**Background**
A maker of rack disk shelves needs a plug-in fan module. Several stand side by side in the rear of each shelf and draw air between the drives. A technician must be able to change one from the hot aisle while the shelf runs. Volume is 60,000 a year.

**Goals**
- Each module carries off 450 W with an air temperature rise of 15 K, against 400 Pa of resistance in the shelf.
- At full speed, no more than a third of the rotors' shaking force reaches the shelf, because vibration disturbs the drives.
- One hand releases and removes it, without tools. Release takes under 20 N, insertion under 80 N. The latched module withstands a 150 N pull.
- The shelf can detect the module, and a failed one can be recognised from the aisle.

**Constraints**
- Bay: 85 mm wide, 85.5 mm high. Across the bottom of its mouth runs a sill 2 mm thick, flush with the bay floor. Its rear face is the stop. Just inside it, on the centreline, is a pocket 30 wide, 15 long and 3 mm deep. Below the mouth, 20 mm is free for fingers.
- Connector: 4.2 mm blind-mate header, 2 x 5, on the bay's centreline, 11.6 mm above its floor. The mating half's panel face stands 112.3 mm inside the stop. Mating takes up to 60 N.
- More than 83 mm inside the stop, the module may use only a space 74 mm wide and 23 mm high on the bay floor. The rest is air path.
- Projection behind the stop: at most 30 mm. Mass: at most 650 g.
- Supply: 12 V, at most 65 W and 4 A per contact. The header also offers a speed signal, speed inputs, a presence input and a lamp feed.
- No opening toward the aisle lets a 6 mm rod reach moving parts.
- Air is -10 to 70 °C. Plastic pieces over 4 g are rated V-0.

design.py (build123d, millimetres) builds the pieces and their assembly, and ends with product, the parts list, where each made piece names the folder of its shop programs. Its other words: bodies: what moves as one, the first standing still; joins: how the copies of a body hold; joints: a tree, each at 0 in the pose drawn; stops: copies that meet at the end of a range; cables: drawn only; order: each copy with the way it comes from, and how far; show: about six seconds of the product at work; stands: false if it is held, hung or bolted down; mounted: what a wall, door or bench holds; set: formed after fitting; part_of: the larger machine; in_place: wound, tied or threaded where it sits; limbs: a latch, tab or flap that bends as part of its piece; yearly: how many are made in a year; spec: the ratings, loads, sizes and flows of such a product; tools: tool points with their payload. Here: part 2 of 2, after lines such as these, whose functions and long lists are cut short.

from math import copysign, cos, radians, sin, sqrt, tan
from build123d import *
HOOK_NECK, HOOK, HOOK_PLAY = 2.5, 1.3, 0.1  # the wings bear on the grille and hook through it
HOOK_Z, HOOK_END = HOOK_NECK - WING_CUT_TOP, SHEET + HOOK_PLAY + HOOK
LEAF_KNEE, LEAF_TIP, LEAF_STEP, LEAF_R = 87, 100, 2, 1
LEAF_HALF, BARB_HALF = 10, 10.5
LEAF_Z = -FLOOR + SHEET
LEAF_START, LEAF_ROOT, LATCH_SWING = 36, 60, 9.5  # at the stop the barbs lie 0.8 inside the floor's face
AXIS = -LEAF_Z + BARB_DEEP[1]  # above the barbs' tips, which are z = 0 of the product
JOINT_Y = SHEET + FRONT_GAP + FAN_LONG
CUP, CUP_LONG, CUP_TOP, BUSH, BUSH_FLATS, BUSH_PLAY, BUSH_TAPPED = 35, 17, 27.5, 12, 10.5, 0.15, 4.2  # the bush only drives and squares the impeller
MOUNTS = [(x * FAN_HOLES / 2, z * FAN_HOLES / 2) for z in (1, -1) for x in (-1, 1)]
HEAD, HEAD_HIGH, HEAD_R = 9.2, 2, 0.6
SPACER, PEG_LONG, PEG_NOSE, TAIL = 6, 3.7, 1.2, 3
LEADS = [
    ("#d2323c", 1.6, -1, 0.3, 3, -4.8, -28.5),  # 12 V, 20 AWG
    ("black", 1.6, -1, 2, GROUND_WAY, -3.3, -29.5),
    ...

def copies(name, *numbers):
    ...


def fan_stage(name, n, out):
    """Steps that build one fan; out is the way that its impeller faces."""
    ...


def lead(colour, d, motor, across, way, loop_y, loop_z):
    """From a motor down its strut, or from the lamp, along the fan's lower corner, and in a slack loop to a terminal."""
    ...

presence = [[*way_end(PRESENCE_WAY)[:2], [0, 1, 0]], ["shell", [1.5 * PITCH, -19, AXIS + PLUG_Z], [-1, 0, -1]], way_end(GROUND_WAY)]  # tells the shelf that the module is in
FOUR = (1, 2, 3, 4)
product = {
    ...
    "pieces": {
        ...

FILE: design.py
        "Fault lamp": {"bought": "snap-in panel LED 4 mm, amber, 12 V 0.1 W, with leads", "finish": "amber plastic", "material": "PC", "grams": 0.3},
        "Wall foam": {"bought": "self-adhesive foam sealing strip 5 x 2, 240 long", "finish": "black foam", "material": "foam", "grams": 0.2},
        "Floor foam": {"bought": "self-adhesive foam sealing strip 5 x 3, 31 long", "finish": "black foam", "material": "foam", "grams": 0.05},
        "Edge grommet": {"bought": "adhesive-lined grommet strip for 0.8 sheet, 17 long", "finish": "black plastic", "material": "PA6 V0", "grams": 0.05},

        "Lead sleeve": {"bought": "heat-shrink sleeve 3 x 10", "finish": "black rubber", "material": "rubber", "grams": 0.05},
    },
    # The frames hang on rubber and can move by about 1; they count with the shell
    "bodies": {"shell": [], "inlet rotor": ["Inlet impeller-1", "Fan motor rotor-1", "Hub screw-1"], "outlet rotor": ["Outlet impeller-1", "Fan motor rotor-2", "Hub screw-2"]},
    "joins": [
        ["Inlet impeller-1", "Fan motor rotor-1", "press"],
        ["Outlet impeller-1", "Fan motor rotor-2", "press"],
        *[[copy, "Latch-1", "stake"] for copy in copies("Latch rivet", 1, 2)],
        *[[copy, "Base-1", "stake"] for copy in copies("Latch rivet", 1, 2)],
        *[[copy, other, how] for copy in copies("Front isolator", *FOUR) for other, how in (("Cover-1", "snap"), ("Inlet frame-1", "press"))],
        *[[copy, other, how] for copy in copies("Rear isolator", *FOUR) for other, how in (("Rear plate-1", "snap"), ("Outlet frame-1", "press"))],
        ["Receptacle-1", "Base-1", "snap"],  # held loosely, so that it floats
        *[[copy, "Receptacle-1", "snap"] for copy in copies("Terminal", *range(1, 11))],
        ["Fault lamp-1", "Rear plate-1", "snap"],
        ["Edge grommet-1", "Cover-1", "glue"],
        *[["Wall foam-1", frame, "glue"] for frame in ("Inlet frame-1", "Outlet frame-1")],
        *[[copy, "Base-1", "glue"] for copy in copies("Floor foam", 1, 2)],
    ],
    "joints": [
        {"name": "inlet fan", "type": "hinge", "on": "shell", "moves": "inlet rotor", "at": [0, JOINT_Y - CUP_TOP / 2, AXIS], "axis": [0, -1, 0]},
        {"name": "outlet fan", "type": "hinge", "on": "shell", "moves": "outlet rotor", "at": [0, JOINT_Y + CUP_TOP / 2, AXIS], "axis": [0, 1, 0]},
    ],
    # The leaf bends in a curve from its rear rivet; this hinge gives about the same lift at barbs and stop
    "limbs": [{"name": "latch", "of": "Latch-1", "box": [[-BARB_HALF - 1, LEAF_ROOT, -AXIS - 1], [BARB_HALF + 1, LEAF_TIP + 1, LEAF_Z + 5]],
               "at": [0, LEAF_ROOT, AXIS + LEAF_Z], "axis": [1, 0, 0], "range": [0, LATCH_SWING]}],
    "stops": [{"joint": "latch", "at": LATCH_SWING, "between": ["latch", "Rear plate-1"]}],
    "cables": [*(lead(*row) for row in LEADS), {"d": 1.1, "finish": "black plastic", "through": presence}],
    "order": [
        fan_stage("Inlet", 1, -1),
        fan_stage("Outlet", 2, 1),
        {"group": "fan pair", "steps": [
            {"put": ["@inlet"]},
            {"put": ["@outlet"], "from": [0, 1, 0], "travel": 20},
            *[step for n, (x, _) in zip(FOUR, MOUNTS) for step in (
                {"put": [f"Frame nut-{n}"], "path": [[0, -8, 0], [x / 2, 0, 0]]},
                {"put": [f"Frame screw-{n}"], "path": [[0, 12, 0], [x / 2, 0, 0]]})],
            {"put": ["Wall foam-1"], "in_place": "wound"}]},  # laid round three sides
        {"group": "floor", "steps": [
            {"put": ["Base-1"]},
            {"put": ["Latch-1"], "from": [0, 0, 1], "travel": 25},
            {"put": copies("Latch rivet", 1, 2), "from": [0, 0, -1], "travel": 10},
            {"put": copies("Floor foam", 1, 2), "from": [0, 0, 1], "travel": 25}]},
        {"group": "rear", "steps": [
            {"put": ["Rear plate-1"]},
            {"put": ["Handle-1"], "from": [0, 1, 0], "travel": 20},
            {"put": copies("Handle screw", 1, 2), "from": [0, -1, 0], "travel": 15},
            {"put": copies("Rear isolator", *FOUR), "from": [0, 1, 0], "travel": 15},
            {"put": ["Fault lamp-1"], "from": [0, 1, 0], "travel": 15}]},
        {"put": ["Cover-1"]},
        {"put": copies("Shell screw", 1), "from": [-1, 0, 0], "travel": 10},
        {"put": copies("Shell screw", 4), "from": [1, 0, 0], "travel": 10},
        {"put": ["Edge grommet-1"], "from": [0, 0, -1], "travel": 12},
        {"put": copies("Front isolator", *FOUR), "from": [0, -1, 0], "travel": 15},
        {"put": ["@fan pair"], "path": [[0, PEG_LONG + 0.1, 0], [0, 0, -90]]},  # up behind the front pegs, then forward onto them
        {"put": ["@rear"], "from": [0, 1, 0], "travel": 20},
        {"put": copies("Plate screw", 1, 2, 3, 4, 5), "from": [0, 1, 0], "travel": 10},  # all leads are then laid in the notches from the open underside
        {"put": ["@floor"], "path": [[0, 0, -HOOK], [0, -HOOK_END - HEAD_HIGH - 0.2, 0], [0, 0, -30]]},  # up, back through the grille's slots, and up to hook
        {"put": copies("Shell screw", 2, 3), "from": [-1, 0, 0], "travel": 10},
        {"put": copies("Shell screw", 5, 6), "from": [1, 0, 0], "travel": 10},
        {"put": copies("Plate screw", 6), "from": [0, 1, 0], "travel": 10},
        {"put": ["Lead sleeve-1"], "in_place": "threaded"},
        {"group": "plug", "steps": [
            {"put": ["Receptacle-1"]},
            {"put": copies("Terminal", *range(1, 11)), "from": [0, 1, 0], "travel": 22}]},
        {"put": ["@plug"], "path": [[0, 17, 0], [0, 0, 25]]},
    ],
    "show": [
        {"move": {"latch": LATCH_SWING}, "seconds": 0.8},
        {"move": {"latch": 0}, "seconds": 0.5},
        {"light": True, "seconds": 0.7},
        {"move": {"inlet fan": 2160, "outlet fan": 1980}, "seconds": 4, "steady": True},
    ],
    "stands": False,
    "mounted": ["Base-1"],
    "part_of": "rack disk shelf",
    "spec": {
        "mates": [["Receptacle-1", "4.2 mm blind-mate header 2 x 5"], ["Inlet frame-1", "fan 80"], ["Cover-1", "fan 80 seat"], ["Rear plate-1", "fan 80 seat"]],
        "swap": {"pull": [0, 1, 0], "grip": "Handle-1", "release": "latch", "tools": False},
        "air": {"in": [0, -1, 0], "watts": 450, "rise": 15},
        "floats": {"Receptacle-1": 1.27},
        "amps": dict.fromkeys(copies("Terminal", 3, 4, 8, 9), 2.4),
        "volts": 12, "watts": 58, "grams": 570,
        "loads": [{"on": "Handle-1", "newtons": 150, "way": [0, 1, 0]}, {"on": "Receptacle-1", "newtons": 60, "way": [0, 1, 0]}],
    },
}
